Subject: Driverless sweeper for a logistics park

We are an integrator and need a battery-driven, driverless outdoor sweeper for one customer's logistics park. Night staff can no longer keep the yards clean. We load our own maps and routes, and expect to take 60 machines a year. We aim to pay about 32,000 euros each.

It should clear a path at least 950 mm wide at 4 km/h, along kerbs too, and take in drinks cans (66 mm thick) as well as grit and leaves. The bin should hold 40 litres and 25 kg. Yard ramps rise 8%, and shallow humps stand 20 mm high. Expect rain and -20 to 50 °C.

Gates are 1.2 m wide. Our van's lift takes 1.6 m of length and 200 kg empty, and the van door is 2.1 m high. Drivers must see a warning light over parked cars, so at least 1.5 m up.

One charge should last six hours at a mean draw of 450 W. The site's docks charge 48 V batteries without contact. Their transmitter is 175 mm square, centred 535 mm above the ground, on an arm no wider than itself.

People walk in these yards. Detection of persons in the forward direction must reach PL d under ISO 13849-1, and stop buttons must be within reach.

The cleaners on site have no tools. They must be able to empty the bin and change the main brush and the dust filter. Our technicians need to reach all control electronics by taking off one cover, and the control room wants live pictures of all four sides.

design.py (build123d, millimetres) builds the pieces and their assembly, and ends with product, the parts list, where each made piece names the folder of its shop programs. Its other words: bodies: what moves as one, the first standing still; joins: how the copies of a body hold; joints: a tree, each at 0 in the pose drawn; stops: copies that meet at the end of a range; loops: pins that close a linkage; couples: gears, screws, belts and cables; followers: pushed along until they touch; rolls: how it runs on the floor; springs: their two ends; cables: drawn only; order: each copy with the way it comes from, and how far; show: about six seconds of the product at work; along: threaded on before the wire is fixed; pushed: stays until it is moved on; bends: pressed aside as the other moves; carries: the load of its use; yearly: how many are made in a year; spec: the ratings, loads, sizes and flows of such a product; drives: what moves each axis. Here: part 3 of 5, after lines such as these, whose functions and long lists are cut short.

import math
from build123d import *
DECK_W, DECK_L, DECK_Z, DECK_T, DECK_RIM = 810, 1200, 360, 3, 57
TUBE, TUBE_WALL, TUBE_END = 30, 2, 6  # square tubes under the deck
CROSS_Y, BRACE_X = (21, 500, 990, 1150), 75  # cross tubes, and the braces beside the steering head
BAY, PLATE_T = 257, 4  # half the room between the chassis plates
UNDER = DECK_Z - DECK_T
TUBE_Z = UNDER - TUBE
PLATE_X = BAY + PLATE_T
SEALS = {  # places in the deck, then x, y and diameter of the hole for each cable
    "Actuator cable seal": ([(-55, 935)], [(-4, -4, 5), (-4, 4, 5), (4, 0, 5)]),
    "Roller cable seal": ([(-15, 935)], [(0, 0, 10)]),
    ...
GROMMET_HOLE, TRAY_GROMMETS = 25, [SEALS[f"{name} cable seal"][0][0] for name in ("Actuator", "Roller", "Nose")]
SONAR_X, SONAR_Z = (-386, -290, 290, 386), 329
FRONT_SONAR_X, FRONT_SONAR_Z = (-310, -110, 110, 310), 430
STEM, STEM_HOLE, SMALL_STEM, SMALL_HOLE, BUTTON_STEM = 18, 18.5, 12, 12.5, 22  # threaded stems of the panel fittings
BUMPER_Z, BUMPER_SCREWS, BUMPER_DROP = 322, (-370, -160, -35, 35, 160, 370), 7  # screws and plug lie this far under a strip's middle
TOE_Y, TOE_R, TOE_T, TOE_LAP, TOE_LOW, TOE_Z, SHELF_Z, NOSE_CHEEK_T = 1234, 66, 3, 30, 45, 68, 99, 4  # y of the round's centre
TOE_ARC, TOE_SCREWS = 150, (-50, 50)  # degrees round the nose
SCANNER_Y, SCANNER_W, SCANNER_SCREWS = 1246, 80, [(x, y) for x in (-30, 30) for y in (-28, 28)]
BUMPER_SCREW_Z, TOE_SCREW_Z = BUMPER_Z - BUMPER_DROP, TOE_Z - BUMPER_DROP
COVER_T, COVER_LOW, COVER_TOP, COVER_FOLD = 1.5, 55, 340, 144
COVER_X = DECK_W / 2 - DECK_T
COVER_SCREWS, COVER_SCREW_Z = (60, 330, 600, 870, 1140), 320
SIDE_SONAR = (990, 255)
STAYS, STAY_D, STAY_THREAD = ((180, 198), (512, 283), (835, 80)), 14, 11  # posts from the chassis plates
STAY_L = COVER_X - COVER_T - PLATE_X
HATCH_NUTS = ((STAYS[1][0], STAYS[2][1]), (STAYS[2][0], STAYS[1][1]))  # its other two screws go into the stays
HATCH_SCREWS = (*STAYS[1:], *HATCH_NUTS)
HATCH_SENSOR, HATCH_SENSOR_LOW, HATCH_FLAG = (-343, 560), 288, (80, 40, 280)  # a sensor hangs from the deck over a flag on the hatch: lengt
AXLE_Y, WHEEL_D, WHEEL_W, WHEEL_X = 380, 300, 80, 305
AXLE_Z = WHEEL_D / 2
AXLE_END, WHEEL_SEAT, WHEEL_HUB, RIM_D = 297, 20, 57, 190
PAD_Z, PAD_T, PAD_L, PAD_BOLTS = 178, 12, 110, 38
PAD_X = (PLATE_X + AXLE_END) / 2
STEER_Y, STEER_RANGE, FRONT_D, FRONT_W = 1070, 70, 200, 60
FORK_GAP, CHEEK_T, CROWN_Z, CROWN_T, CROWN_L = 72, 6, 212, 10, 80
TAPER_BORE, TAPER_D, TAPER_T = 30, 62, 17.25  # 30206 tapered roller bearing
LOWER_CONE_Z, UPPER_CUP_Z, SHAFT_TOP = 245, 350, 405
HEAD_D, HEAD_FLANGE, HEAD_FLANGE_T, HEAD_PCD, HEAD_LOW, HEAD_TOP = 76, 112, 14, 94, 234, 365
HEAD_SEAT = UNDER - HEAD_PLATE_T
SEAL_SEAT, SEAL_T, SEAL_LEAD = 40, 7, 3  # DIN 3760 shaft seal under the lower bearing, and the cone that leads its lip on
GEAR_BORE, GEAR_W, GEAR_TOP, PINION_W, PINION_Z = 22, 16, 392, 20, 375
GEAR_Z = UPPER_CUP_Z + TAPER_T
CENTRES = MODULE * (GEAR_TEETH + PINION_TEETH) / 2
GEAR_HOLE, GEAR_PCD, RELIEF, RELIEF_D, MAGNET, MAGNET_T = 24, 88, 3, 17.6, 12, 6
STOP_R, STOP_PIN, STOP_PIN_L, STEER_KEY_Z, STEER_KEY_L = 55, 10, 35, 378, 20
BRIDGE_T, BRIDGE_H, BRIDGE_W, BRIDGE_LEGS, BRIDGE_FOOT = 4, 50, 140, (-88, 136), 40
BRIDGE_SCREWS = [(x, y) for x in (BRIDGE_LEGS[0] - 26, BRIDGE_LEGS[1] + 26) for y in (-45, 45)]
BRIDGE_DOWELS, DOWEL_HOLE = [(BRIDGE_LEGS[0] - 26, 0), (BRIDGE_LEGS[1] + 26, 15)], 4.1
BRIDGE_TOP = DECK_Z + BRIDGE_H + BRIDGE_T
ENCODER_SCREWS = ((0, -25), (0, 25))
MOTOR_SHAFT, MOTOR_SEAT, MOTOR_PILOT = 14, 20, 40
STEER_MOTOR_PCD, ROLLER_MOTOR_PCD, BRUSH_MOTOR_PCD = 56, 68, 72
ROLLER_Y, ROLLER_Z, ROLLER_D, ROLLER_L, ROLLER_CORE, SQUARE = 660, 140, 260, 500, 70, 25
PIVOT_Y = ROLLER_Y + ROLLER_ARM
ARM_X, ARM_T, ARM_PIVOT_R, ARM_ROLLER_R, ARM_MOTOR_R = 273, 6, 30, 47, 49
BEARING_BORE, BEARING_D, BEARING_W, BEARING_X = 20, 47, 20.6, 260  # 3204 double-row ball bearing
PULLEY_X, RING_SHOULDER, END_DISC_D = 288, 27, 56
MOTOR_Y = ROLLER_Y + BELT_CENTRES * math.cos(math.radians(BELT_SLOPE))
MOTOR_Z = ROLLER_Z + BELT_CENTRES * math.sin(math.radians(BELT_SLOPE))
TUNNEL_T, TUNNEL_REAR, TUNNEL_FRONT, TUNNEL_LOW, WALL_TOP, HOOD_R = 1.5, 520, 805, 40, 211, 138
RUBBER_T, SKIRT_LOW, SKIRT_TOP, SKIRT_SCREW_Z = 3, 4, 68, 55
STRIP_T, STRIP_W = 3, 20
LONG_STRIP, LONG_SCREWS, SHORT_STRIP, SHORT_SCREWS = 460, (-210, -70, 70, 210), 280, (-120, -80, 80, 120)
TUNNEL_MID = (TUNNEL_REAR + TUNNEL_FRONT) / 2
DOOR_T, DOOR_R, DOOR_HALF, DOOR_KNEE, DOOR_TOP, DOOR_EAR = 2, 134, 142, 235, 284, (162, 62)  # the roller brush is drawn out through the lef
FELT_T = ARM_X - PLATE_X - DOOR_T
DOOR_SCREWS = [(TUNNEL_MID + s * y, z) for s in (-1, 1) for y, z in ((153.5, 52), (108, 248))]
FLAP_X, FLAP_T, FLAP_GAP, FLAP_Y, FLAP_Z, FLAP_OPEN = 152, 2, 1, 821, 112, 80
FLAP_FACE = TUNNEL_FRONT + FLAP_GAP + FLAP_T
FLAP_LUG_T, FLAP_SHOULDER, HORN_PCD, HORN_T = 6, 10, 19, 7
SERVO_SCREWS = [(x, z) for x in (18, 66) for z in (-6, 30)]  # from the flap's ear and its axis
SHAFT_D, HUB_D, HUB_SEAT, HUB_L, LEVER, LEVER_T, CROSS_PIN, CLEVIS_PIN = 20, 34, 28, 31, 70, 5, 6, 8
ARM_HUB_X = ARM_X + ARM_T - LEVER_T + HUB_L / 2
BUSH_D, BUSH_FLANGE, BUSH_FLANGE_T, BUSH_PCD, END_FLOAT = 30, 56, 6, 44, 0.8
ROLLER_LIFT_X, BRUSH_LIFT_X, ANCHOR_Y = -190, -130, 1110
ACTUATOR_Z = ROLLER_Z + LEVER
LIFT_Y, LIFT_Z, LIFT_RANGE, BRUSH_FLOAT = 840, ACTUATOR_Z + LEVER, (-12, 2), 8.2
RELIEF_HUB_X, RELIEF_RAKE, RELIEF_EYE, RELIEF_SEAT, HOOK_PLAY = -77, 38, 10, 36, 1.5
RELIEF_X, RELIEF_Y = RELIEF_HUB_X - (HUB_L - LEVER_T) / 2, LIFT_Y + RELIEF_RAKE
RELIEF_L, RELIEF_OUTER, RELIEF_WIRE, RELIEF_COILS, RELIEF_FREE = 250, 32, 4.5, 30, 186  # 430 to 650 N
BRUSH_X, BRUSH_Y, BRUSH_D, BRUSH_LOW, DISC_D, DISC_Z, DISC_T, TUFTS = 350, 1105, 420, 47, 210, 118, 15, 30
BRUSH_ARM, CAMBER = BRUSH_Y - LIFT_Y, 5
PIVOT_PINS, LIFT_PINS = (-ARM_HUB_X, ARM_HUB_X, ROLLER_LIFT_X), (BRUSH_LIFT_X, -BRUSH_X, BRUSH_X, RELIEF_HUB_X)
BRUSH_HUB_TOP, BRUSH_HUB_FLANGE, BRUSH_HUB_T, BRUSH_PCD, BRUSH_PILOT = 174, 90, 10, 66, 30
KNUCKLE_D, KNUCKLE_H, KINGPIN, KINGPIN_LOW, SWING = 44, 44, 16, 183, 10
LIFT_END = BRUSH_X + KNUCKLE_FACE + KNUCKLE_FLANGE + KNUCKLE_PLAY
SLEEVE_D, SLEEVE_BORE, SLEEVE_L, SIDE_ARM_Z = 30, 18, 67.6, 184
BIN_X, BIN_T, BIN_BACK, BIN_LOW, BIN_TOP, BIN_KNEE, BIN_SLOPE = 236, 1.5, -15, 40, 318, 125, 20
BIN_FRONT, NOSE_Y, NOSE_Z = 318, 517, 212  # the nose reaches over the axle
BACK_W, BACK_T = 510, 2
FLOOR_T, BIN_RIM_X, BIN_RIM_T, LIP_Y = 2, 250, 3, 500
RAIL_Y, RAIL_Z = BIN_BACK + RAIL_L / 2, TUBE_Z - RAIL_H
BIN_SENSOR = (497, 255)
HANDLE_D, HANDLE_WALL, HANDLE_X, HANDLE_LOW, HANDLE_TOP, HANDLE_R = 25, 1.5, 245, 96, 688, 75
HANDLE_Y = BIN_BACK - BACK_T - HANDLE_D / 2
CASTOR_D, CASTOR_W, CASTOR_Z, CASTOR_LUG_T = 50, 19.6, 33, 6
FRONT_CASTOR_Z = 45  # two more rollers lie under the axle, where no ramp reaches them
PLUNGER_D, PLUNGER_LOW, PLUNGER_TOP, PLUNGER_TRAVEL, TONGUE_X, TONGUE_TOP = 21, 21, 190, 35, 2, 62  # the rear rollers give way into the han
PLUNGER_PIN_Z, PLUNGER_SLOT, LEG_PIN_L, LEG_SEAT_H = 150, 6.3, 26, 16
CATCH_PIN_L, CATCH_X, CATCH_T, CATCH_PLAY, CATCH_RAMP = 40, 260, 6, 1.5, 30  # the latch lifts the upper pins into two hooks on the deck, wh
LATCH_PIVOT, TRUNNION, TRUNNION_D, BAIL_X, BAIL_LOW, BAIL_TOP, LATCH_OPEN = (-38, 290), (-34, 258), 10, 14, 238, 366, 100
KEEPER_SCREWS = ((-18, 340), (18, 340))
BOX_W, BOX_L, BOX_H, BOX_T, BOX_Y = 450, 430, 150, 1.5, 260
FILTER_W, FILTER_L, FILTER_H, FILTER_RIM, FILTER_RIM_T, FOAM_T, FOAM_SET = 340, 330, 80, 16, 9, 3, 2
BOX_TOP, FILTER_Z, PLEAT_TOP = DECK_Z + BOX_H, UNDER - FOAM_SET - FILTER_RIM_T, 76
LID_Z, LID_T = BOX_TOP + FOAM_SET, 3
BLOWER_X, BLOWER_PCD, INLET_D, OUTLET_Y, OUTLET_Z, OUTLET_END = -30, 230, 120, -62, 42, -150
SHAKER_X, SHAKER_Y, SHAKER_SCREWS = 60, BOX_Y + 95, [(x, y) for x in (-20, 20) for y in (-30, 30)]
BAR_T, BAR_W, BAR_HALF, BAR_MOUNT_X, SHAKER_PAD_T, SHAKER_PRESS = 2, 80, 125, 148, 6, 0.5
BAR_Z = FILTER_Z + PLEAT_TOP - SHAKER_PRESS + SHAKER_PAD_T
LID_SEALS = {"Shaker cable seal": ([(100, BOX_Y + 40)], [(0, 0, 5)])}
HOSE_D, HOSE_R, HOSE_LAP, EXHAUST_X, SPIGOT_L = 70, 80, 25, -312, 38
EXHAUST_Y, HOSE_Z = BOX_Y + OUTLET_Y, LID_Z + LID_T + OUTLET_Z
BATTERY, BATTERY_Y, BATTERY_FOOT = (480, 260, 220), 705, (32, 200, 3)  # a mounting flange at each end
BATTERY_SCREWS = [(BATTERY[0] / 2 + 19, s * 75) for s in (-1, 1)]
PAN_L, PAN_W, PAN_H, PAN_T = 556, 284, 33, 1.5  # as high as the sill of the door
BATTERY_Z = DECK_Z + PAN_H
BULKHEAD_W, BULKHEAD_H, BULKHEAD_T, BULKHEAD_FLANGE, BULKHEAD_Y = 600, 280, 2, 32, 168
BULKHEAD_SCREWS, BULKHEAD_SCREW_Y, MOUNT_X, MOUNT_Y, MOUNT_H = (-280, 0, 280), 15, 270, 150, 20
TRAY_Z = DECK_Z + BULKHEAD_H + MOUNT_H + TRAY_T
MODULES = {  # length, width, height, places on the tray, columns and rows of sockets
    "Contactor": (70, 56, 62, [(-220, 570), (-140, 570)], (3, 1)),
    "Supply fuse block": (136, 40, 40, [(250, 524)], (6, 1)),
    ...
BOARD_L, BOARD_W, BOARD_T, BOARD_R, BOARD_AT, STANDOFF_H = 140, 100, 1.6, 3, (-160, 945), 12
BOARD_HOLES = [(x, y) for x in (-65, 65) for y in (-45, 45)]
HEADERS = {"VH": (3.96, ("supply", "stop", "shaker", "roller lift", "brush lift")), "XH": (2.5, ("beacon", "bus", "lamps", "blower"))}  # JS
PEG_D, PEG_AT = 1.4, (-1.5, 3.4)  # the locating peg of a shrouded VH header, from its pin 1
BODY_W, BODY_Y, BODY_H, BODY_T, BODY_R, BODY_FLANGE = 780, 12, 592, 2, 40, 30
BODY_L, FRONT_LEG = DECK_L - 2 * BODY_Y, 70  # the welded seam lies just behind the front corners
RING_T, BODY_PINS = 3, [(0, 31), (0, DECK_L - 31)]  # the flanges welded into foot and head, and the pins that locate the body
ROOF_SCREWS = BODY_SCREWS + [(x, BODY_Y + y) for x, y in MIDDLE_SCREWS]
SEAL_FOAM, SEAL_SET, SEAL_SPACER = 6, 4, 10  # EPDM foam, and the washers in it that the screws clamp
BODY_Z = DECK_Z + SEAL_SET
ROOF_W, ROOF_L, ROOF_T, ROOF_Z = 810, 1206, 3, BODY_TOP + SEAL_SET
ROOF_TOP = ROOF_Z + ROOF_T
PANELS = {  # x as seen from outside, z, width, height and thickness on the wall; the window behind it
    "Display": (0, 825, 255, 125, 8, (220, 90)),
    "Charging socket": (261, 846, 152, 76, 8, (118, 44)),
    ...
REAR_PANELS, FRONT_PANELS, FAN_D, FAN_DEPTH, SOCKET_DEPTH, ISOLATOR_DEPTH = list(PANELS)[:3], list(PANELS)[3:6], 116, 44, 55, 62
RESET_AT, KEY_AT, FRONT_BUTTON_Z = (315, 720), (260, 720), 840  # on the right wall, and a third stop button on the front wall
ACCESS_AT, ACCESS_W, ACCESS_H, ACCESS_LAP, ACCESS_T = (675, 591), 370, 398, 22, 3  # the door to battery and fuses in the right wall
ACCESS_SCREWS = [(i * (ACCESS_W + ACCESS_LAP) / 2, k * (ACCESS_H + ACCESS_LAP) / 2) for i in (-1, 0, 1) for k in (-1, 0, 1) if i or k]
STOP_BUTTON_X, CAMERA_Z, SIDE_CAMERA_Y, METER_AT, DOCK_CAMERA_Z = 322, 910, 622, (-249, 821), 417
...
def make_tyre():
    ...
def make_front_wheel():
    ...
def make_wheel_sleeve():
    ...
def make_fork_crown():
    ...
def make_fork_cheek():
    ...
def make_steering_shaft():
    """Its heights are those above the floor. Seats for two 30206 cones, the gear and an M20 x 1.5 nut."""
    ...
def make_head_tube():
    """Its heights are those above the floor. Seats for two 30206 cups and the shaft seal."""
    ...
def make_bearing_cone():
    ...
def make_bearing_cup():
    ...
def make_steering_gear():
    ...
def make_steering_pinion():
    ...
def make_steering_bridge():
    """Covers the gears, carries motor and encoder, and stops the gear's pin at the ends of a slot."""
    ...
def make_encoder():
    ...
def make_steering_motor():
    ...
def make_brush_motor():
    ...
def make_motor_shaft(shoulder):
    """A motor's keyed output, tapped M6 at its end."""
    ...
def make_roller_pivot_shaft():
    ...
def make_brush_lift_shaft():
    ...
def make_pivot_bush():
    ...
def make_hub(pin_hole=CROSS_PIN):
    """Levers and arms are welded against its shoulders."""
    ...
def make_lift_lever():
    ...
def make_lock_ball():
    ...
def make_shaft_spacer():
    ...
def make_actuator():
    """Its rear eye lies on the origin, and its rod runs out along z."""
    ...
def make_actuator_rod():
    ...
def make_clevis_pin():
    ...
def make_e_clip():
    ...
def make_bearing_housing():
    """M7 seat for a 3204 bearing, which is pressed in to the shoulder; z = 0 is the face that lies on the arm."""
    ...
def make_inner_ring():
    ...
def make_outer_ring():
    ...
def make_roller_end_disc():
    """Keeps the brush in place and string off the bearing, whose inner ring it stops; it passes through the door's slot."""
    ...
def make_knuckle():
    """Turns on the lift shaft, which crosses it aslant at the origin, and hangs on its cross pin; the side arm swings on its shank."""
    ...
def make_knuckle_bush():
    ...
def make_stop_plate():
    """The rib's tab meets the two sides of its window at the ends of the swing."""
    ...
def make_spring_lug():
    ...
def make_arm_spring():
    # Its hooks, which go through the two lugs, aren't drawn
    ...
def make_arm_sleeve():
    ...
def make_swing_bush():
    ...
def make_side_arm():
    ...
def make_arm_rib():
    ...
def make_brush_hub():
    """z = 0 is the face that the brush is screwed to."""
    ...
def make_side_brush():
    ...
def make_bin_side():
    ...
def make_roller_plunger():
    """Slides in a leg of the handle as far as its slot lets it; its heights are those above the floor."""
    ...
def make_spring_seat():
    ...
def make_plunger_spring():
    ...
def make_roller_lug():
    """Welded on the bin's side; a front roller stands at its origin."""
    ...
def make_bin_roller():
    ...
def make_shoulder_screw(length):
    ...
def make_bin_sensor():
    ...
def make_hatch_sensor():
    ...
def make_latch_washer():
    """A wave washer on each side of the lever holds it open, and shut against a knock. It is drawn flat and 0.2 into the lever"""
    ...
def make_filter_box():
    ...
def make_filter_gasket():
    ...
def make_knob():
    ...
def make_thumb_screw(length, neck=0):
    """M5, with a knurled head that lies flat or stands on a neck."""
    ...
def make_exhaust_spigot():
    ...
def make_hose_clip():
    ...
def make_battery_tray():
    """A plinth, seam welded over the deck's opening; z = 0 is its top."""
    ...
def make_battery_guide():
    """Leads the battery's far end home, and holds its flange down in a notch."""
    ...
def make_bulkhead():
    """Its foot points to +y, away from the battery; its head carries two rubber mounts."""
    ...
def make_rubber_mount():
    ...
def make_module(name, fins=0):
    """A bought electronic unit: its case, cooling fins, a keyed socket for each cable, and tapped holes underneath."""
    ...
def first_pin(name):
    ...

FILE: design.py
def make_controller_board():
    with BuildPart() as board:
        slab(BOARD_L, BOARD_W, (0, BOARD_T), BOARD_R)
        holes(3.2, BOARD_HOLES, 0, BOARD_T)
        holes(PEG_D, [(x + PEG_AT[0], y + PEG_AT[1]) for x, y in map(first_pin, HEADERS["VH"][1])], 0, BOARD_T)
    return board.part


def make_grommet():
    with BuildPart() as grommet:
        turned([(GROMMET_HOLE + 1.6, -DECK_T - 2, -DECK_T), (GROMMET_HOLE, -DECK_T, 0), (GROMMET_HOLE + 7, 0, 3)], [(20, -DECK_T - 2, 3)])
    return grommet.part


def make_cable_seal(name):
    """A grommet closed by a membrane, which is pierced for its cables."""
    with BuildPart() as seal:
        add(make_grommet())
        barrel(GROMMET_HOLE, 3)
        for x, y, d in (SEALS | LID_SEALS | ROOF_SEALS)[name][1]:
            holes(d, [(x, y)], 0, 3)
    return seal.part


# Body


def panel_screws(name):
    return corners_of(*PANELS[name][2:4], 8)


def lamp_place(s, end=1):
    """On the middle of a rounded corner, pointing out; end is 1 at the rear and -1 at the front."""
    x, y = polar(BODY_R, -45, (BODY_W / 2 - BODY_R, BODY_Y + BODY_R))
    return at(s * x, y if end > 0 else DECK_L - y, LAMP_Z, (s, -end, 0))


def body_half(leg, panels):
    """A U with rounded corners whose end wall lies on y = 0."""
    x, t = BODY_W / 2, BODY_T
    extrude(strip([(-x, leg), (-x, 0), (x, 0), (x, leg)], t, BODY_R - t), BODY_H, UP)
    barrel(STEM_HOLE, 10, *[Pos(0, -BODY_Y, -BODY_Z) * lamp_place(s) * Pos(0, 0, -8) for s in SIDES], mode=CUT)
    barrel(SMALL_HOLE, t, at(0, 0, CAMERA_Z - BODY_Z, AHEAD), mode=CUT)
    for name in panels:
        px, pz, _, _, _, (width, height) = PANELS[name]
        extrude(Plane.XZ * Pos(px, pz - BODY_Z) * outline([(-width / 2, -height / 2), (width / 2, -height / 2), (width / 2, height / 2), (-width / 2, height / 2)], 3), t, AHEAD, mode=CUT)
        barrel(CLEAR[4], t, *[at(px + dx, 0, pz + dz - BODY_Z, AHEAD) for dx, dz in panel_screws(name)], mode=CUT)


def make_rear_body():
    with BuildPart() as body:
        body_half(BODY_L - FRONT_LEG, REAR_PANELS)
        barrel(SMALL_HOLE, BODY_W, at(-BODY_W / 2, SIDE_CAMERA_Y - BODY_Y, CAMERA_Z - BODY_Z, RIGHT), mode=CUT)
        barrel(BUTTON_STEM + 0.5, BODY_T, *[at(s * STOP_BUTTON_X, 0, CAMERA_Z - BODY_Z, AHEAD) for s in SIDES], mode=CUT)
        barrel(SMALL_HOLE, BODY_T, *[at(x, 0, z - BODY_Z, AHEAD) for x, z in (METER_AT, (0, DOCK_CAMERA_Z))], mode=CUT)
        with BuildSketch(Plane.YZ.offset(BODY_W / 2).shift_origin((BODY_W / 2, -BODY_Y, -BODY_Z))):  # the right wall
            with Locations(ACCESS_AT):
                RectangleRounded(ACCESS_W, ACCESS_H, 12)
                with Locations(*ACCESS_SCREWS):
                    Circle(CLINCH_HOLE[5] / 2)
            with Locations(PANELS["Isolator"][:2]):
                RectangleRounded(*PANELS["Isolator"][5], 3)
                with Locations(*panel_screws("Isolator")):
                    Circle(CLEAR[4] / 2)
            with Locations(RESET_AT, KEY_AT):
                Circle((BUTTON_STEM + 0.5) / 2)
        extrude(amount=-BODY_T, mode=CUT)
    return body.part


def make_front_body():
    with BuildPart() as body:
        body_half(FRONT_LEG, FRONT_PANELS)
        barrel(STEM_HOLE, BODY_T, *[at(x, 0, FRONT_SONAR_Z - BODY_Z, AHEAD) for x in FRONT_SONAR_X], mode=CUT)
        barrel(BUTTON_STEM + 0.5, BODY_T, at(0, 0, FRONT_BUTTON_Z - BODY_Z, AHEAD), mode=CUT)
    return body.part


def make_battery_door():
    with BuildPart() as door:
        slab(ACCESS_W + 2 * ACCESS_LAP, ACCESS_H + 2 * ACCESS_LAP, (0, ACCESS_T), 12)
        holes(CLEAR[5], ACCESS_SCREWS, 0, ACCESS_T)
    return door.part


def make_door_seal():
    with BuildPart() as seal:
        slab(ACCESS_W + 2 * ACCESS_LAP, ACCESS_H + 2 * ACCESS_LAP, (0, SEAL_FOAM), 12)
        slab(ACCESS_W, ACCESS_H, (0, SEAL_FOAM), 12, CUT)
        holes(SEAL_SPACER - 0.4, ACCESS_SCREWS, 0, SEAL_FOAM)
    return seal.part

def make_body_flange():
    """An unbroken ring, seam welded into the body's foot and another into its head: the faces that the seals lie on."""
    with BuildPart() as ring:
        block((BODY_T - BODY_W / 2, BODY_W / 2 - BODY_T), (BODY_Y + BODY_T, BODY_Y + BODY_L - BODY_T), (0, RING_T), BODY_R - BODY_T)
        block((BODY_FLANGE - BODY_W / 2, BODY_W / 2 - BODY_FLANGE), (BODY_Y + BODY_FLANGE, BODY_Y + BODY_L - BODY_FLANGE), (0, RING_T), BODY_R - BODY_FLANGE, CUT)
        holes(CLINCH_HOLE[5], ROOF_SCREWS, 0, RING_T)
        holes(CLEAR[4], BODY_PINS[:1], 0, RING_T)
        with BuildSketch():
            with Locations(BODY_PINS[1]):
                SlotOverall(8, CLEAR[4], rotation=90)
        extrude(amount=RING_T, mode=CUT)
    return ring.part


def make_roof():
    with BuildPart() as roof:
        block((-ROOF_W / 2, ROOF_W / 2), ((DECK_L - ROOF_L) / 2, (DECK_L + ROOF_L) / 2), (0, ROOF_T), 6)
        holes(CLEAR[5], ROOF_SCREWS, 0, ROOF_T)
        holes(CLEAR[6], circle_of(DOME_PCD, 4, 45, (0, DOME_Y)) + [(x, POLE_Y + y) for x, y in FOOT_SCREWS], 0, ROOF_T)
        holes(GROMMET_HOLE, [spots[0] for spots, _ in ROOF_SEALS.values()], 0, ROOF_T)
        holes(STEM_HOLE, [ANTENNA_AT], 0, ROOF_T)
    return roof.part


def make_roof_doubler():
    with BuildPart() as doubler:
        block((-DOUBLER_W / 2, DOUBLER_W / 2), (DOUBLER_Y, DOUBLER_Y + DOUBLER_L), (0, ROOF_T), 15)
        holes(CLEAR[6], [(x, POLE_Y + y) for x, y in FOOT_SCREWS], 0, ROOF_T)
        holes(GROMMET_HOLE + 11, [(0, POLE_Y), ANTENNA_AT], 0, ROOF_T)
    return doubler.part


def make_body_seal():
    """One lies under the body, one under the roof."""
    with BuildPart() as seal:
        slab(BODY_W, BODY_L, (0, SEAL_FOAM), BODY_R)
        slab(BODY_W - 2 * BODY_FLANGE, BODY_L - 2 * BODY_FLANGE, (0, SEAL_FOAM), 10, CUT)
        holes(SEAL_SPACER - 0.4, [(x, y - DECK_L / 2) for x, y in ROOF_SCREWS], 0, SEAL_FOAM)
        holes(4.5, [(x, y - DECK_L / 2) for x, y in BODY_PINS], 0, SEAL_FOAM)
    return seal.part


def dome_sphere():
    """The radius of the dome's inner face, and the height of its centre."""
    rise, foot, flat = DOME_H - DOME_T, DOME_D / 2, DOME_FLAT / 2
    depth = (foot**2 - flat**2 - rise**2) / (2 * rise)
    return math.hypot(foot, depth), -depth


def make_dome():
    radius, centre = dome_sphere()
    foot, shoulder = (math.degrees(math.acos(r / radius)) for r in (DOME_D / 2, DOME_FLAT / 2))
    crown = math.degrees(math.asin((DOME_H - centre) / (radius + DOME_T)))
    with BuildPart() as dome:
        with BuildSketch(Plane.XZ):
            with BuildLine():
                inner = CenterArc((0, centre), radius, foot, shoulder - foot)
                outer = CenterArc((0, centre), radius + DOME_T, foot, crown - foot)
                Polyline(inner @ 1, (DOME_HOLE / 2, DOME_H - DOME_T), (DOME_HOLE / 2, DOME_H), outer @ 1)
                Line(inner @ 0, outer @ 0)
            make_face()
        revolve(axis=Axis.Z)
        holes(CLEAR[6], circle_of(DOME_PCD, 4, 45), 0, DOME_H)
    return dome.part


def make_dome_spacer():
    with BuildPart() as spacer:
        turned([(DOME_SPACER_D, 0, DOME_H - DOME_T)], [(DOME_SPACER_D - 2 * DOME_SPACER_WALL, 0, DOME_H - DOME_T)], edge=0)
    return spacer.part


def make_lidar_seat():
    r = DOME_FLAT / 2
    with BuildPart() as seat:
        spun([(CLEAR[6] / 2, 0), (r, 0), (r, 8), (LIDAR_D / 2 - 2, SEAT_H), (CLEAR[6] / 2, SEAT_H)])
        holes(SEAT_POCKET, [(0, 0)], 0, SEAT_H - SEAT_WEB)
        holes(PLUG_HOLE, [(0, -LIDAR_PLUG)], 0, SEAT_H)
        holes(4, [(s * LIDAR_DOWELS, 0) for s in SIDES], 0, SEAT_H)
        for x, y in circle_of(DOME_PCD, 4, 45):
            blind_thread(6, SEAT_THREAD, at(x, y))
    return seat.part


def make_lidar_base():
    with BuildPart() as base:
        turned([(LIDAR_D, 0, LIDAR_BASE)], edge=2)
        barrel(12, 10, at(0, -LIDAR_PLUG, 0, DOWN))  # plug
        holes(6, [(0, 0)], 0, 12)
        holes(DOWEL_HOLE, [(s * LIDAR_DOWELS, 0) for s in SIDES], 0, 6)
    return base.part


def make_lidar_window():
    with BuildPart() as window:
        spun([(0, 0), (LIDAR_D / 2 - 7, 0), (LIDAR_D / 2 - 3, LIDAR_WINDOW), (0, LIDAR_WINDOW)])
        holes(3, circle_of(CAP_PCD, 3, 90), LIDAR_WINDOW - 6, LIDAR_WINDOW)
    return window.part


def make_lidar_cap():
    with BuildPart() as cap:
        barrel(CAP_D, CAP_T)
        holes(CLEAR[3], circle_of(CAP_PCD, 3, 90), 0, CAP_T)
    return cap.part


def make_pole():
    length = POLE_TOP - ROOF_TOP - FOOT_T
    with BuildPart() as pole:
        turned([(POLE_D, 0, length)], [(POLE_D - 2 * POLE_WALL, 0, length)], edge=0)
    return pole.part


def make_pole_foot():
    with BuildPart() as foot:
        slab(FOOT_W, FOOT_L, (0, FOOT_T), 8)
        holes(GROMMET_HOLE + 2, [(0, 0)], 0, FOOT_T)
        holes(6, FOOT_SCREWS, 0, FOOT_T)
    return foot.part


def make_pole_collar():
    with BuildPart() as collar:
        turned([(COLLAR_D, 0, COLLAR_H)], [(POLE_D + 0.3, 0, COLLAR_H)], edge=1)
    return collar.part


def make_beacon_adaptor():
    spigot, core = POLE_D / 2 - POLE_WALL - 0.15, (20 - PITCH[20]) / 2
    with BuildPart() as adaptor:
        spun([(core, -15), (spigot - 0.5, -15), (spigot, -14.5), (spigot, 0), (18, 0), (33, ADAPTOR_H - 5), (33, ADAPTOR_H), (10, ADAPTOR_H), (10, ADAPTOR_H - ADAPTOR_THREAD), (core, ADAPTOR_H - ADAPTOR_THREAD)])
    return adaptor.part


def make_beacon_base():
    with BuildPart() as base:
        spun([(0, -12), (10, -12), (10, 0), (34, 0), (39, 10), (41, BEACON_BASE), (0, BEACON_BASE)])
    return base.part


def make_beacon_lens():
    with BuildPart() as lens:
        spun([(0, 0), (BEACON_D / 2, 0), (BEACON_D / 2 - 3, BEACON_LENS), (0, BEACON_LENS)])
        fillet(lens.edges().sort_by(Axis.Z)[-1], 20)
    return lens.part


def make_antenna_foot():
    with BuildPart() as foot:
        turned([(STEM, -14, 0), (96, 0, 12)], edge=1)
    return foot.part


def make_satellite_antenna():
    with BuildPart() as radome:
        with BuildSketch(Plane.XZ):
            with BuildLine():
                Polyline((0, 32), (0, 0), (54, 0), (54, 8))
                ThreePointArc((54, 8), (31, 25), (0, 32))
            make_face()
        revolve(axis=Axis.Z)
    return radome.part


def make_panel_unit(name):
    """A bought unit on an end wall: its face outside, its back through the window, four M4 inserts."""
    # The face gaskets that these units and the fittings on stems are sold with aren't drawn
    _, _, width, height, t, window = PANELS[name]
    with BuildPart() as unit:
        slab(width, height, (0, t), 5)
        chamfer(unit.edges().group_by(Axis.Z)[-1], 1.5)
        if name != "Charging pad":
            slab(width - 26, height - 26, (t - 0.8, t), 2, CUT)  # the glass
        slab(window[0] - 2, window[1] - 2, (-SOCKET_DEPTH if name == "Charging socket" else -30, 0), 3)
        holes(4, panel_screws(name), 0, 6)
    return unit.part


def make_isolator():
    _, _, width, height, t, window = PANELS["Isolator"]
    with BuildPart() as isolator:
        slab(width, height, (0, t), 5)
        turned([(56, t, t + 3)])
        slab(12, 52, (t, t + 17), 5)  # the knob, drawn as one with the case
        slab(window[0] - 2, window[1] - 2, (-ISOLATOR_DEPTH, 0), 3)
        holes(4, panel_screws("Isolator"), 0, 6)
    return isolator.part


def make_louvre(name):
    """A hood with slats that shed the rain, and a collar through the wall."""
    # The filter mat behind the slats isn't drawn
    _, _, width, height, t, window = PANELS[name]
    slat = [(0, t - 10), (8, t - 10), (-2, t), (-10, t)]
    with BuildPart() as louvre:
        slab(width, height, (0, t), 5)
        slab(window[0] - 2, window[1] - 2, (-8, 0), 3)
        slab(width - 36, height - 36, (3, t - 10), 3, CUT)
        holes(FAN_D, [(0, 0)], -8, 3)
        for k in range(-4, 5):
            extrude(Plane.YZ * outline([(y + 15 * k, z) for y, z in slat]), width / 2 - 22, both=True, mode=CUT)
        holes(4, panel_screws(name), 0, 6)
    return louvre.part


def make_filter_fan():
    with BuildPart() as fan:
        add(make_louvre("Filter fan"))
        slab(FAN_D + 6, FAN_D + 6, (-FAN_DEPTH, -8), 6)
        holes(FAN_D, [(0, 0)], -FAN_DEPTH, 0)
        for k in range(-5, 6):  # finger guard
            block((10 * k - 1, 10 * k + 1), (-FAN_D / 2 - 1, FAN_D / 2 + 1), (-FAN_DEPTH, 3 - FAN_DEPTH))
        turned([(44, -FAN_DEPTH, 10 - FAN_DEPTH)], edge=0)
        holes(8.1, [(0, 0)], 3 - FAN_DEPTH, 0)
    return fan.part


def make_fan_impeller():
    blade = Plane.YZ.offset(18) * outline([(-11, -30), (-9, -30), (11, -13), (9, -13)])
    with BuildPart() as impeller:
        turned([(8, 3.1 - FAN_DEPTH, 10.5 - FAN_DEPTH), (44, 10.5 - FAN_DEPTH, -10)], edge=0)
        with PolarLocations(0, 5):
            add(extrude(blade, FAN_D / 2 - 21, RIGHT, mode=Mode.PRIVATE))
    return impeller.part


def make_sonar():
    with BuildPart() as sonar:
        turned([(STEM, -18, 0), (25, 0, 4)], edge=1)
    return sonar.part


def make_side_sonar():
    with BuildPart() as sonar:
        turned([(STEM, -14, 0), (34, 0, 16)], edge=2)
    return sonar.part


def make_camera():
    with BuildPart() as camera:
        turned([(SMALL_STEM, -22, 0), (18, 0, 6)], edge=1)
        holes(9, [(0, 0)], 5, 6)
    return camera.part


def make_small_unit(width, height, t, stem):
    """The battery meter or the docking camera, on an M12 stem."""
    with BuildPart() as unit:
        slab(width, height, (0, t), 3)
        slab(width - 10, height - 10, (t - 0.8, t), 2, CUT)
        turned([(SMALL_STEM, -stem, 0)], edge=0)
    return unit.part


def make_stop_button():
    with BuildPart() as button:
        spun([(0, -42), (9, -42), (9, -16), (BUTTON_STEM / 2, -16), (BUTTON_STEM / 2, 0), (15, 0), (15, 8), (9, 8), (9, 15), (19, 15), (19, 22), (15, 26), (7, 28), (0, 28)])
    return button.part


def make_flush_switch(keyed):
    """The reset button or the brake's key switch."""
    with BuildPart() as switch:
        turned([(18, -42, -16), (BUTTON_STEM, -16, 0), (30, 0, 7), (21, 7, 10)])
        if keyed:
            slab(2.5, 9, (2, 10), mode=CUT)
    return switch.part


def make_corner_lamp():
    with BuildPart() as lamp:
        spun([(0, -26), (STEM / 2, -26), (STEM / 2, 0), (19, 0), (19, 5), (15, 9), (8, 11), (0, 11)])
    return lamp.part


def make_lamp_bezel():
    with BuildPart() as bezel:
        turned([(46, -9, SADDLE_T)], [(STEM_HOLE, -9, SADDLE_T)], edge=0)
        barrel(2 * BODY_R, 60, at(0, -30, -BODY_R, AHEAD), mode=CUT)
    return bezel.part


def make_lamp_saddle():
    with BuildPart() as saddle:
        turned([(30, -BODY_T - SADDLE_T, 0)], [(STEM_HOLE, -BODY_T - SADDLE_T, 0)], edge=0)
        barrel(2 * (BODY_R - BODY_T), 60, at(0, -30, -BODY_R, AHEAD), mode=Mode.INTERSECT)
    return saddle.part


def bumper_section():
    return outline([(0, -16), (12, -16), (26, -8), (26, 8), (12, 16), (0, 16)], 2)


def make_contact_strip():
    with BuildPart() as bumper:
        extrude(Plane.YZ * bumper_section(), DECK_W / 2, both=True)
        barrel(5, 10, *[at(x, 0, -BUMPER_DROP, AHEAD) for x in BUMPER_SCREWS], mode=CUT)
        barrel(10, 12, at(0, 0, -BUMPER_DROP, BACK))  # plug
    return bumper.part


def make_low_contact_strip():
    with BuildPart() as bumper:
        revolve(Rot(0, 0, -TOE_ARC / 2) * (Plane.YZ * Pos(TOE_R, TOE_Z) * bumper_section()), Axis.Z, TOE_ARC)
        barrel(5, 11, *[on_toe(angle, TOE_R - 1) for angle in TOE_SCREWS], mode=CUT)
        barrel(10, 13, on_toe(0, TOE_R - 12))  # plug
    return bumper.part


def make_safety_scanner():
    with BuildPart() as scanner:
        slab(SCANNER_W, SCANNER_W, (0, 45), 6)
        turned([(64, 45, 74), (72, 74, 80)], edge=1)
        block((16, 34), (-SCANNER_W / 2 - 14, 0), (16, 36), 3)  # plug
        holes(4, SCANNER_SCREWS, 0, 8)
    return scanner.part


# Standard parts


def hexagon(across, low, high, mode=Mode.ADD):
    extrude(Pos(0, 0, low) * outline(circle_of(across / math.cos(math.radians(30)), 6)), high - low, UP, mode=mode)


def make_cap_screw(d, length):
    head, key = {5: (8.5, 4), 6: (10, 5), 8: (13, 6), 10: (16, 8), 12: (18, 10)}[d]
    with BuildPart() as screw:
        turned([(d, -length, 0), (head, 0, d)])
        hexagon(key, 0.45 * d, d, CUT)
    return screw.part


def make_button_screw(d, length):
    head, key = {3: (5.7, 2), 4: (7.6, 2.5), 5: (9.5, 3), 6: (10.5, 4)}[d]
    with BuildPart() as screw:
        spun([(0, -length), (d / 2 - 0.4, -length), (d / 2, 0.4 - length), (d / 2, 0), (head / 2, 0), (head / 2, 0.08 * d), (0.45 * head, 0.22 * d), (0.62 * key + 0.1, 0.55 * d), (0, 0.55 * d)])
        hexagon(key, 0.22 * d, d, CUT)
    return screw.part


def make_nut(d, across, height, nylon=0):
    with BuildPart() as nut:
        hexagon(across, 0, height)
        if nylon:
            barrel(0.9 * across, height + nylon)
        holes(d, [(0, 0)], 0, height + nylon)
    return nut.part


def make_ring(bore, outside, height):
    """A washer, a shaft seal or a clinch standoff."""
    with BuildPart() as ring:
        turned([(outside, 0, height)], [(bore, 0, height)], edge=0)
    return ring.part


def make_clinch_nut(d, outside, height):
    with BuildPart() as nut:
        turned([(CLINCH_HOLE[d], -0.9, 0), (outside, 0, height)], [(d, -0.9, height)], edge=0)
    return nut.part


def make_pin(d, length):
    # A spring pin is drawn solid, at the size that its hole closes it to
    with BuildPart() as pin:
        turned([(d, 0, length)], edge=0.08 * d)
    return pin.part


def make_key(shaft, length):
    with BuildPart() as key:
        key_shape(shaft, 0, length, 0)
    return key.part


def make_rivet(grip):
    with BuildPart() as rivet:
        spun([(0, -grip - 2.4), (2, -grip - 1.8), (3.5, -grip), (2, -grip), (2, 0), (3.5, 0), (2, 1.8), (0, 2.4)])
    return rivet.part


# Places that the assembly and the product share


def flat_side(s, x, t):
    """Where a plate t thick begins that lies from x outward, on either side."""
    return x if s > 0 else -x - t


def on_brush(s, x=0, y=0, z=LIFT_Z, way=UP, spin=0):
    """A place on a side brush's unit, which leans outward about its knuckle; x counts outward from there, and y forward."""
    return Pos(s * BRUSH_X, LIFT_Y, LIFT_Z) * Rot(0, s * CAMBER, 0) * at(s * x, y, z - LIFT_Z, way, spin)


def on_arm(s, z, t):
    """A flat piece of a side brush; the left one is the right one turned over."""
    return on_brush(s, z=z) if s > 0 else on_brush(s, z=z + t, way=DOWN, spin=180)


def on_wall(x, z, depth=0):
    return at(x, BODY_Y + depth, z, BACK)


def on_right_wall(y, z):
    return at(BODY_W / 2, y, z, RIGHT)


def panel_place(name):
    x, z = PANELS[name][:2]
    return at(-x, DECK_L - BODY_Y, z, AHEAD) if name in FRONT_PANELS else on_wall(x, z) if name in REAR_PANELS else on_right_wall(x, z)


def module_places(name):
    return [at(x, y, TRAY_Z) for x, y in MODULES[name][3]]


def behind(place, depth):
    """The place of a nut or screw that bears on the far side of a wall."""
    return place * at(z=-depth, way=DOWN)


LIFTS = ((ROLLER_LIFT_X, PIVOT_Y, ROLLER_Z, -1), (BRUSH_LIFT_X, LIFT_Y, LIFT_Z, 1))  # x of the lever, the shaft, the side of the pins' heads
BUSHES = [at(s * BAY, y, z, (s, 0, 0)) for _, y, z, _ in LIFTS for s in SIDES]
HUBS = [at(s * ARM_HUB_X, PIVOT_Y, ROLLER_Z, RIGHT) for s in SIDES] + [at(RELIEF_HUB_X, LIFT_Y, LIFT_Z, RIGHT, BRUSH_FLOAT / 2)]
CROSS_PINS = [place * at(-18, way=RIGHT) for place in (HUBS[1], at(ROLLER_LIFT_X, PIVOT_Y, ROLLER_Z, RIGHT), *[at(x, LIFT_Y, LIFT_Z, RIGHT, BRUSH_FLOAT / 2) for x in LIFT_PINS])]
LOCK = HUBS[0] * at(-HUB_D / 2, way=LEFT)
LIFT_ENDS = [at(s * LIFT_END, LIFT_Y, LIFT_Z, (s, 0, 0)) for s in SIDES]
CLEVISES = [at(x + s * HUB_L / 2, pin, ACTUATOR_Z, (s, 0, 0), 90) for x, y, _, s in LIFTS for pin in (y, ANCHOR_Y)]
HOUSINGS = [at(s * (ARM_X + ARM_T), ROLLER_Y, ROLLER_Z, (s, 0, 0), 90 - 90 * s) for s in SIDES]
BEARINGS = [at(s * BEARING_X, ROLLER_Y, ROLLER_Z, (s, 0, 0)) for s in SIDES]
TAPERS = [at(0, STEER_Y, LOWER_CONE_Z), at(0, STEER_Y, GEAR_Z, DOWN)]
WHEELS = [at(s * WHEEL_X, AXLE_Y, AXLE_Z, (s, 0, 0)) for s in SIDES]
ROLLER = at(0, ROLLER_Y, ROLLER_Z, RIGHT)
GUARD = ROLLER * at(z=ARM_X + ARM_T)
STEER_MOTOR, ROLLER_MOTOR = at(CENTRES, STEER_Y, BRIDGE_TOP), at(ARM_X, MOTOR_Y, MOTOR_Z, LEFT)
BRUSH_MOTORS = [on_brush(s, 0, BRUSH_ARM, SIDE_ARM_Z + ARM_T) for s in SIDES]
DISCS = [on_brush(s, 0, BRUSH_ARM, DISC_Z) for s in SIDES]
SHOULDERS = (BRIDGE_TOP - PINION_Z - PINION_W, PULLEY_X - ARM_X, SIDE_ARM_Z + ARM_T - BRUSH_HUB_TOP)
SHAFT_ENDS = [behind(place, depth + MOTOR_SEAT) for place, depth in zip((STEER_MOTOR, ROLLER_MOTOR, *BRUSH_MOTORS), (*SHOULDERS, SHOULDERS[2]))]
BIG_ENDS = [ROLLER * at(z=PULLEY_X + MOTOR_SEAT), *[on_brush(s, z=KINGPIN_LOW, way=DOWN) for s in SIDES], behind(ROLLER, BEARING_X + BEARING_W)]
CROSS_SKIRTS = [at(0, TUNNEL_REAR, SKIRT_SCREW_Z, BACK), at(0, FLAP_FACE, SKIRT_SCREW_Z, AHEAD)]
SIDE_SKIRTS = [at(s * (PLATE_X + DOOR_T), TUNNEL_MID, SKIRT_SCREW_Z, (s, 0, 0)) for s in SIDES]
SKIRT_SCREWS = [(place * at(x), t) for places, screws, t in ((CROSS_SKIRTS[:1], LONG_SCREWS, TUNNEL_T), (SIDE_SKIRTS, SHORT_SCREWS, DOOR_T), (CROSS_SKIRTS[1:], LONG_SCREWS, FLAP_T))
                for place in places for x in screws]  # each with its sheet's thickness
SERVO, FLAP_PIVOT = (at(s * FLAP_X, FLAP_Y, FLAP_Z, (s, 0, 0)) for s in (1, -1))
SCANNER, BIN_SWITCH, HATCH_SWITCH = at(0, SCANNER_Y, SHELF_Z), at(PLATE_X, *BIN_SENSOR, RIGHT), at(*HATCH_SENSOR, DECK_Z)
TOE, ACCESS = at(0, TOE_Y), on_right_wall(*ACCESS_AT)
RAILS = [at(s * BAY, RAIL_Y, 0, (-s, 0, 0)) for s in SIDES]
STAY_FEET = [at(s * PLATE_X, y, z, (s, 0, 0)) for s in SIDES for y, z in STAYS]
CASTORS = [at(s * x, y, z, (s, 0, 0)) for x, y, z in ((HANDLE_X + TONGUE_X, HANDLE_Y, CASTOR_Z), (BIN_X, AXLE_Y, FRONT_CASTOR_Z)) for s in SIDES]
SONARS = [at(x, 0, SONAR_Z, BACK) for x in SONAR_X] + [at(x, DECK_L - BODY_Y, FRONT_SONAR_Z, AHEAD) for x in FRONT_SONAR_X]
SIDE_SONARS = [at(s * COVER_X, *SIDE_SONAR, (s, 0, 0)) for s in SIDES]
LAMPS = [lamp_place(s, end) for end in (1, -1) for s in SIDES]
CAMERAS = [on_wall(0, CAMERA_Z), at(0, DECK_L - BODY_Y, CAMERA_Z, AHEAD), *[at(s * BODY_W / 2, SIDE_CAMERA_Y, CAMERA_Z, (s, 0, 0)) for s in SIDES]]
SMALL_UNITS = [on_wall(*METER_AT), on_wall(0, DOCK_CAMERA_Z)]
BUTTONS = [*[on_wall(s * STOP_BUTTON_X, CAMERA_Z) for s in SIDES], at(0, DECK_L - BODY_Y, FRONT_BUTTON_Z, AHEAD)]
SWITCHES = [on_right_wall(*RESET_AT), on_right_wall(*KEY_AT)]
LATCH_NUTS = [at(s * BAIL_X, TRUNNION[0], TRUNNION[1] + way[2] * (TRUNNION_D / 2 + 0.5), way) for s in SIDES for way in (UP, DOWN)]
BULKHEADS = [at(0, BATTERY_Y + s * BULKHEAD_Y, DECK_Z, UP, 90 - 90 * s) for s in SIDES]
BLOWER, SHAKER, FAN = at(BLOWER_X, BOX_Y, LID_Z + LID_T), at(SHAKER_X, SHAKER_Y, BAR_Z + BAR_T), panel_place("Filter fan")
BAR_MOUNTS = [at(s * BAR_MOUNT_X, SHAKER_Y, LID_Z - MOUNT_H) for s in SIDES]
ANTENNA = at(*ANTENNA_AT, ROOF_TOP)
LIDAR_TOP = LIDAR_Z + LIDAR_BASE + LIDAR_WINDOW

if __name__ == "__main__":
    long_tube, cross_tube, chassis_plate, axle_pad, actuator_lug = make_long_tube(), make_cross_tube(), make_chassis_plate(), make_axle_pad(), make_actuator_lug()
    cross_skirt, side_skirt, long_strip, short_strip, slot_felt = make_cross_skirt(), make_side_skirt(), make_long_clamp_strip(), make_short_clamp_strip(), make_slot_felt()
    flap_ear, bin_hook, catch_pin, thumb_screw, door_thumb_screw = make_flap_ear(), make_bin_hook(), make_pin(CROSS_PIN, CATCH_PIN_L), make_thumb_screw(12), make_thumb_screw(6, 7.5)
    nose_cheek, door, end_disc, knuckle_bush, body_flange = make_nose_cheek(), make_tunnel_door(), make_roller_end_disc(), make_knuckle_bush(), make_body_flange()
    plunger, plunger_spring, spring_seat, leg_pin, latch_washer = make_roller_plunger(), make_plunger_spring(), make_spring_seat(), make_pin(CROSS_PIN, LEG_PIN_L), make_latch_washer()
    half_shaft, wheel_rim, tyre, fork_cheek, cone, cup = make_half_shaft(), make_wheel_rim(), make_tyre(), make_fork_cheek(), make_bearing_cone(), make_bearing_cup()
    bush, hub, lever, shaft_spacer, clevis_pin, e_clip = make_pivot_bush(), make_hub(), make_lift_lever(), make_shaft_spacer(), make_clevis_pin(), make_e_clip()
    actuator, rod, housing, contactor = make_actuator(), make_actuator_rod(), make_bearing_housing(), make_module("Contactor")
    knuckle, stop_plate, spring_lug, arm_spring, arm_sleeve = make_knuckle(), make_stop_plate(), make_spring_lug(), make_arm_spring(), make_arm_sleeve()
    swing_bush, side_arm, arm_rib, brush_hub, side_brush = make_swing_bush(), make_side_arm(), make_arm_rib(), make_brush_hub(), make_side_brush()
    brush_motor, brush_shaft = make_brush_motor(), make_motor_shaft(SHOULDERS[2])
    bin_side, roller_lug, bin_roller, shoulder_screw = make_bin_side(), make_roller_lug(), make_bin_roller(), make_shoulder_screw(20)
    filter_gasket, knob, hose_clip, bulkhead, mount, grommet = make_filter_gasket(), make_knob(), make_hose_clip(), make_bulkhead(), make_rubber_mount(), make_grommet()
    power_driver, small_driver, converter = make_module("Power driver", 12), make_module("Small driver", 7), make_module("Converter 24 V", 8)
    sonar, side_sonar, camera, stop_button, dome_spacer = make_sonar(), make_side_sonar(), make_camera(), make_stop_button(), make_dome_spacer()
    lamp, bezel, saddle, body_seal = make_corner_lamp(), make_lamp_bezel(), make_lamp_saddle(), make_body_seal()
    brace_tube, cover_stay, spacer_washer, seal_spacer = make_brace_tube(), make_cover_stay(), make_ring(5.3, SEAL_SPACER, FOAM_SET), make_ring(5.3, SEAL_SPACER, SEAL_SET)
    m3x6, m4x6, m4x8, m4x10, m4x16 = (make_button_screw(*size) for size in ((3, 6), (4, 6), (4, 8), (4, 10), (4, 16)))
    m5x8, m5x10, m5x12, m5x16, m6x10, m6x12 = (make_button_screw(*size) for size in ((5, 8), (5, 10), (5, 12), (5, 16), (6, 10), (6, 12)))
    m5x40, m6x16, m6x25, m6x75, m8x16, m10x25 = (make_cap_screw(*size) for size in ((5, 40), (6, 16), (6, 25), (6, 75), (8, 16), (10, 25)))
    nut5, nut6, nut12, nut16 = make_nut(5, 8, 4.7, 1.3), make_nut(6, 10, 5.2, 1.8), make_nut(12, 18, 6), make_nut(16, 24, 14.8, 4.8)

    nut18, nut22, clinch, clinch6, rivet = make_nut(STEM, 24, 4), make_nut(BUTTON_STEM, 28, 6), make_clinch_nut(5, 8.7, 2), make_clinch_nut(6, 11, 4), make_rivet(BACK_T + 3)
    washer6, washer8, washer16, sealing_washer = make_ring(6.4, 18, 1.6), make_ring(8.4, 24, 2), make_ring(17, 30, 3), make_ring(6, 11, 1)
    m5x6, m6x8, m8x25, latch_nut = make_button_screw(5, 6), make_button_screw(6, 8), make_cap_screw(8, 25), make_nut(6, 10, 5.2)
    end_washer, roof_washer = make_ring(6.4, 25, 1.5), make_ring(5, 10, 1)
    inner_ring, outer_ring, lock_ball = make_inner_ring(), make_outer_ring(), make_lock_ball()
    post, standoff, cross_pin, dowel = make_ring(6, POST_HOLE, DECK_Z - FILTER_Z), make_ring(3, STANDOFF_HOLE, STANDOFF_H), make_pin(CROSS_PIN, 36), make_pin(4, 12)

    assembly = Compound(children=[
        at(z=DECK_Z) * make_deck(),  # Deck-1
        *[at(x, y, UNDER, DOWN) * clinch for x, y in DECK_NUTS[5]],  # Deck nut
        *[at(x, y, UNDER, DOWN) * clinch6 for x, y in DECK_NUTS[6]],  # Large deck nut
        *[at(x, DECK_T, z, AHEAD) * clinch for x, z in KEEPER_SCREWS],  # Keeper nut
        *[at(s * (BAY - TUBE / 2), TUBE_END, TUBE_Z + TUBE / 2, AHEAD) * long_tube for s in SIDES],  # Long tube
        *[at(TUBE - BAY, y, TUBE_Z + TUBE / 2, RIGHT) * cross_tube for y in CROSS_Y],  # Cross tube
        *[at(s * BRACE_X, CROSS_Y[2] + TUBE / 2, TUBE_Z + TUBE / 2, AHEAD) * brace_tube for s in SIDES],  # Brace tube
        at(0, STEER_Y, HEAD_SEAT) * make_head_plate(),  # Head plate-1
        *[at(flat_side(s, BAY, PLATE_T), way=RIGHT) * chassis_plate for s in SIDES],  # Chassis plate
        *[at(s * PAD_X, AXLE_Y, PAD_Z) * axle_pad for s in SIDES],  # Axle pad
        *[at(x + flat_side(s, HUB_L / 2 - LEVER_T, LEVER_T), ANCHOR_Y, ACTUATOR_Z, RIGHT) * actuator_lug for x, *_ in LIFTS for s in SIDES],  # Actuator lug
        at(RELIEF_X - LEVER_T / 2, RELIEF_Y + RELIEF_L, ACTUATOR_Z, RIGHT) * make_spring_anchor(),  # Spring anchor-1
        *[at(flat_side(s, CATCH_X, CATCH_T), way=RIGHT) * bin_hook for s in SIDES],  # Bin hook
        *[at(flat_side(s, TOE_R, NOSE_CHEEK_T), way=RIGHT) * nose_cheek for s in SIDES],  # Nose cheek
        TOE * make_nose_band(),  # Nose band-1
        at(z=SHELF_Z - TOE_T) * make_nose_plate(),  # Nose plate-1
        at() * make_tunnel_hood(),  # Tunnel hood-1
        at(0, TUNNEL_REAR + TUNNEL_T, 0, BACK) * make_tunnel_wall(),  # Tunnel wall-1
        at(0, BOX_Y, BOX_TOP) * make_filter_box(),  # Filter box-1
        at(EXHAUST_X, EXHAUST_Y, UNDER) * make_exhaust_spigot(),  # Exhaust spigot-1
        at(0, BATTERY_Y, BATTERY_Z) * make_battery_tray(),  # Battery tray-1
        *[at(x, BATTERY_Y + y, BATTERY_Z - PAN_T, DOWN) * clinch6 for x, y in BATTERY_SCREWS],  # Tray nut
        at(0, BATTERY_Y, BATTERY_Z) * make_battery_guide(),  # Battery guide-1
        *[at(flat_side(s, PLATE_X, DOOR_T), way=RIGHT) * door for s in SIDES],  # Tunnel door
        *[at(flat_side(s, PLATE_X + DOOR_T, FELT_T), way=RIGHT) * slot_felt for s in SIDES],  # Slot felt
        *[at(-PLATE_X - DOOR_T, y, z, LEFT) * door_thumb_screw for y, z in DOOR_SCREWS],  # Door thumb screw
        *[at(PLATE_X + DOOR_T, y, z, RIGHT) * m5x6 for y, z in DOOR_SCREWS],  # Door screw
        *[place * cross_skirt for place in CROSS_SKIRTS],  # Cross skirt
        *[place * side_skirt for place in SIDE_SKIRTS],  # Side skirt
        *[place * long_strip for place in (CROSS_SKIRTS[0] * at(z=RUBBER_T), at(0, LIP_Y, NOSE_Z + FLOOR_T + RUBBER_T), CROSS_SKIRTS[1] * at(z=RUBBER_T))],  # Long clamp strip
        *[place * at(z=RUBBER_T) * short_strip for place in SIDE_SKIRTS],  # Short clamp strip
        *[place * at(z=RUBBER_T + STRIP_T) * m5x10 for place, _ in SKIRT_SCREWS],  # Skirt screw
        *[behind(place, t) * clinch for place, t in SKIRT_SCREWS],  # Skirt nut
        at(0, FLAP_FACE, 0, BACK) * make_litter_flap(),  # Litter flap-1
        *[at(flat_side(s, FLAP_X - FLAP_T, FLAP_T), FLAP_Y, FLAP_Z, RIGHT) * flap_ear for s in SIDES],  # Flap ear
        at(-FLAP_X - 2 - FLAP_LUG_T, FLAP_Y, FLAP_Z, RIGHT) * make_flap_lug(),  # Flap lug-1
        FLAP_PIVOT * at(z=FLAP_SHOULDER) * make_shoulder_screw(FLAP_SHOULDER),  # Flap screw-1
        behind(FLAP_PIVOT, FLAP_T) * nut6,  # Flap nut-1
        SERVO * make_flap_servo(),  # Flap servo-1
        SERVO * make_servo_horn(),  # Servo horn-1
        *[behind(SERVO * at(x, y), FLAP_T) * m4x8 for x, y in circle_of(HORN_PCD, 3)],  # Horn screw
        *[at(FLAP_X + x, TUNNEL_FRONT - TUNNEL_T, FLAP_Z + z, BACK) * m5x8 for x, z in SERVO_SCREWS],  # Servo screw
        at(-COVER_X, way=RIGHT) * make_left_cover(),  # Left cover-1
        at(COVER_X, way=RIGHT) * make_right_cover(),  # Right cover-1
        *[at(s * (COVER_X - COVER_T), y, COVER_SCREW_Z, (-s, 0, 0)) * clinch for s in SIDES for y in COVER_SCREWS],  # Cover nut
        *[at(s * DECK_W / 2, y, COVER_SCREW_Z, (s, 0, 0)) * m5x8 for s in SIDES for y in COVER_SCREWS],  # Cover screw
        *[place * cover_stay for place in STAY_FEET],  # Cover stay
        *[behind(place, PLATE_T) * m5x12 for place in STAY_FEET],  # Inner stay screw
        *[place * at(z=STAY_L + COVER_T) * m5x10 for place in (STAY_FEET[0], *STAY_FEET[3:])],  # Outer stay screw
        *[at(COVER_T - COVER_X, y, z, RIGHT) * clinch for y, z in HATCH_NUTS],  # Hatch nut
        at(-COVER_X - COVER_T, way=RIGHT) * make_roller_hatch(),  # Roller hatch-1
        at(-COVER_X, HATCH_SENSOR[1], HATCH_FLAG[2]) * make_hatch_flag(),  # Hatch flag-1
        *[at(-COVER_X - COVER_T, y, z, LEFT) * thumb_screw for y, z in HATCH_SCREWS],  # Hatch screw
        *[at(x, y, DECK_Z) * make_cable_seal("Actuator cable seal") for x, y in SEALS["Actuator cable seal"][0]],  # Actuator cable seal
        *[at(x, y, DECK_Z) * make_cable_seal("Roller cable seal") for x, y in SEALS["Roller cable seal"][0]],  # Roller cable seal
        *[at(x, y, DECK_Z) * make_cable_seal("Nose cable seal") for x, y in SEALS["Nose cable seal"][0]],  # Nose cable seal
        *[at(x, y, DECK_Z) * make_cable_seal("Bin cable seal") for x, y in SEALS["Bin cable seal"][0]],  # Bin cable seal
        *[at(x, y, DECK_Z) * make_cable_seal("Axle cable seal") for x, y in SEALS["Axle cable seal"][0]],  # Axle cable seal
        *[at(x, y, DECK_Z) * make_cable_seal("Side cable seal") for x, y in SEALS["Side cable seal"][0]],  # Side cable seal
        *[at(x, y, DECK_Z) * make_cable_seal("Rear cable seal") for x, y in SEALS["Rear cable seal"][0]],  # Rear cable seal
        *[at(x, y, TRAY_Z) * grommet for x, y in TRAY_GROMMETS],  # Grommet
        *[place * sonar for place in SONARS],  # Ultrasonic sensor
        *[place * side_sonar for place in SIDE_SONARS],  # Side ultrasonic sensor
        BIN_SWITCH * make_bin_sensor(),  # Bin sensor-1
        HATCH_SWITCH * make_hatch_sensor(),  # Hatch sensor-1
        *[behind(place, depth) * nut18 for places, depth in ((SONARS[:4], DECK_T), (SONARS[4:], BODY_T), (SIDE_SONARS, COVER_T), (LAMPS, BODY_T + SADDLE_T), ([ANTENNA], ROOF_T), ([BIN_SWITCH], PLATE_T), ([HATCH_SWITCH], DECK_T)) for place in places],  # Stem nut
        at(0, DECK_L, BUMPER_Z) * make_contact_strip(),  # Contact strip-1
        TOE * make_low_contact_strip(),  # Low contact strip-1
        *[place * m5x10 for place in (*[at(x, DECK_L - DECK_T, BUMPER_SCREW_Z, BACK) for x in BUMPER_SCREWS], *[behind(TOE * on_toe(angle), TOE_T + 0.2) for angle in TOE_SCREWS])],  # Contact strip screw
        SCANNER * make_safety_scanner(),  # Safety scanner-1
        *[behind(SCANNER * at(x, y), TOE_T) * m4x10 for x, y in SCANNER_SCREWS],  # Scanner screw

        at(0, AXLE_Y, AXLE_Z) * make_transaxle(),  # Transaxle-1
        *[at(s * PAD_X, AXLE_Y + k * PAD_BOLTS, PAD_Z - 12, DOWN) * m10x25 for s in SIDES for k in SIDES],  # Axle screw
        *[place * half_shaft for place in WHEELS],  # Half shaft
        *[place * wheel_rim for place in WHEELS],  # Wheel rim
        *[place * tyre for place in WHEELS],  # Tyre
        *[place * at(z=WHEEL_HUB) * washer16 for place in WHEELS],  # Wheel washer
        *[place * at(z=WHEEL_HUB + 3) * nut16 for place in WHEELS],  # Wheel nut

        at(0, STEER_Y, CROWN_Z) * make_fork_crown(),  # Fork crown-1
        *[at(flat_side(s, FORK_GAP / 2, CHEEK_T), STEER_Y, FRONT_D / 2, RIGHT) * fork_cheek for s in SIDES],  # Fork cheek
        at(0, STEER_Y) * make_steering_shaft(),  # Steering shaft-1
        at(0, STEER_Y, FRONT_D / 2, RIGHT) * make_front_wheel(),  # Front wheel-1
        at(0, STEER_Y, FRONT_D / 2, RIGHT) * make_wheel_sleeve(),  # Front wheel sleeve-1
        at(FORK_GAP / 2 + CHEEK_T, STEER_Y, FRONT_D / 2, RIGHT) * make_cap_screw(12, 100),  # Front axle screw-1
        at(-FORK_GAP / 2 - CHEEK_T, STEER_Y, FRONT_D / 2, LEFT) * make_nut(12, 18, 10.8, 3.6),  # Front axle nut-1
        *[place * cone for place in TAPERS],  # Steering bearing cone
        *[place * cup for place in TAPERS],  # Steering bearing cup
        at(0, STEER_Y) * make_head_tube(),  # Head tube-1
        at(0, STEER_Y, HEAD_LOW + 0.5) * make_ring(SEAL_SEAT, TAPER_D, SEAL_T),  # Shaft seal-1
        *[at(x, y, DECK_Z) * m8x25 for x, y in circle_of(HEAD_PCD, 4, 45, (0, STEER_Y))],  # Head screw
        at(0, STEER_Y, STEER_KEY_Z) * make_key(GEAR_BORE, STEER_KEY_L),  # Steering key-1
        at(0, STEER_Y, GEAR_Z) * make_steering_gear(),  # Steering gear-1
        at(-STOP_R, STEER_Y, BRIDGE_TOP - STOP_PIN_L) * make_pin(STOP_PIN, STOP_PIN_L),  # Stop pin-1
        at(0, STEER_Y, GEAR_TOP) * make_nut(20, 30, 10),  # Steering nut-1
        at(0, STEER_Y, SHAFT_TOP - MAGNET_T) * make_pin(MAGNET, MAGNET_T),  # Encoder magnet-1
        at(0, STEER_Y, DECK_Z) * make_steering_bridge(),  # Steering bridge-1
        *[at(x, STEER_Y + y, DECK_Z + BRIDGE_T) * m6x12 for x, y in BRIDGE_SCREWS],  # Bridge screw
        *[at(x, STEER_Y + y, UNDER - 2) * dowel for x, y in BRIDGE_DOWELS],  # Bridge pin
        at(0, STEER_Y, BRIDGE_TOP) * make_encoder(),  # Steering encoder-1
        *[at(x, STEER_Y + y, BRIDGE_TOP + 4) * m4x8 for x, y in ENCODER_SCREWS],  # Encoder screw
        STEER_MOTOR * make_steering_motor(),  # Steering motor-1
        STEER_MOTOR * make_motor_shaft(SHOULDERS[0]),  # Steering motor shaft-1
        at(CENTRES, STEER_Y, PINION_Z) * make_steering_pinion(),  # Steering pinion-1
        *[behind(STEER_MOTOR * at(x, y), BRIDGE_T) * m5x10 for x, y in circle_of(STEER_MOTOR_PCD, 4, 45)],  # Steering motor screw
        *[place * washer6 for place in SHAFT_ENDS],  # Shaft end washer
        *[place * at(z=1.6) * m6x12 for place in SHAFT_ENDS],  # Shaft end screw

        *[place * bush for place in BUSHES],  # Pivot bush
        *[behind(place * at(x, y), BUSH_FLANGE_T) * m4x10 for place in BUSHES for x, y in circle_of(BUSH_PCD, 3, 30)],  # Bush screw
        at(0, PIVOT_Y, ROLLER_Z, RIGHT) * make_roller_pivot_shaft(),  # Roller pivot shaft-1
        at(0, LIFT_Y, LIFT_Z, RIGHT, BRUSH_FLOAT / 2) * make_brush_lift_shaft(),  # Brush lift shaft-1
        *[place * hub for place in HUBS],  # Hub
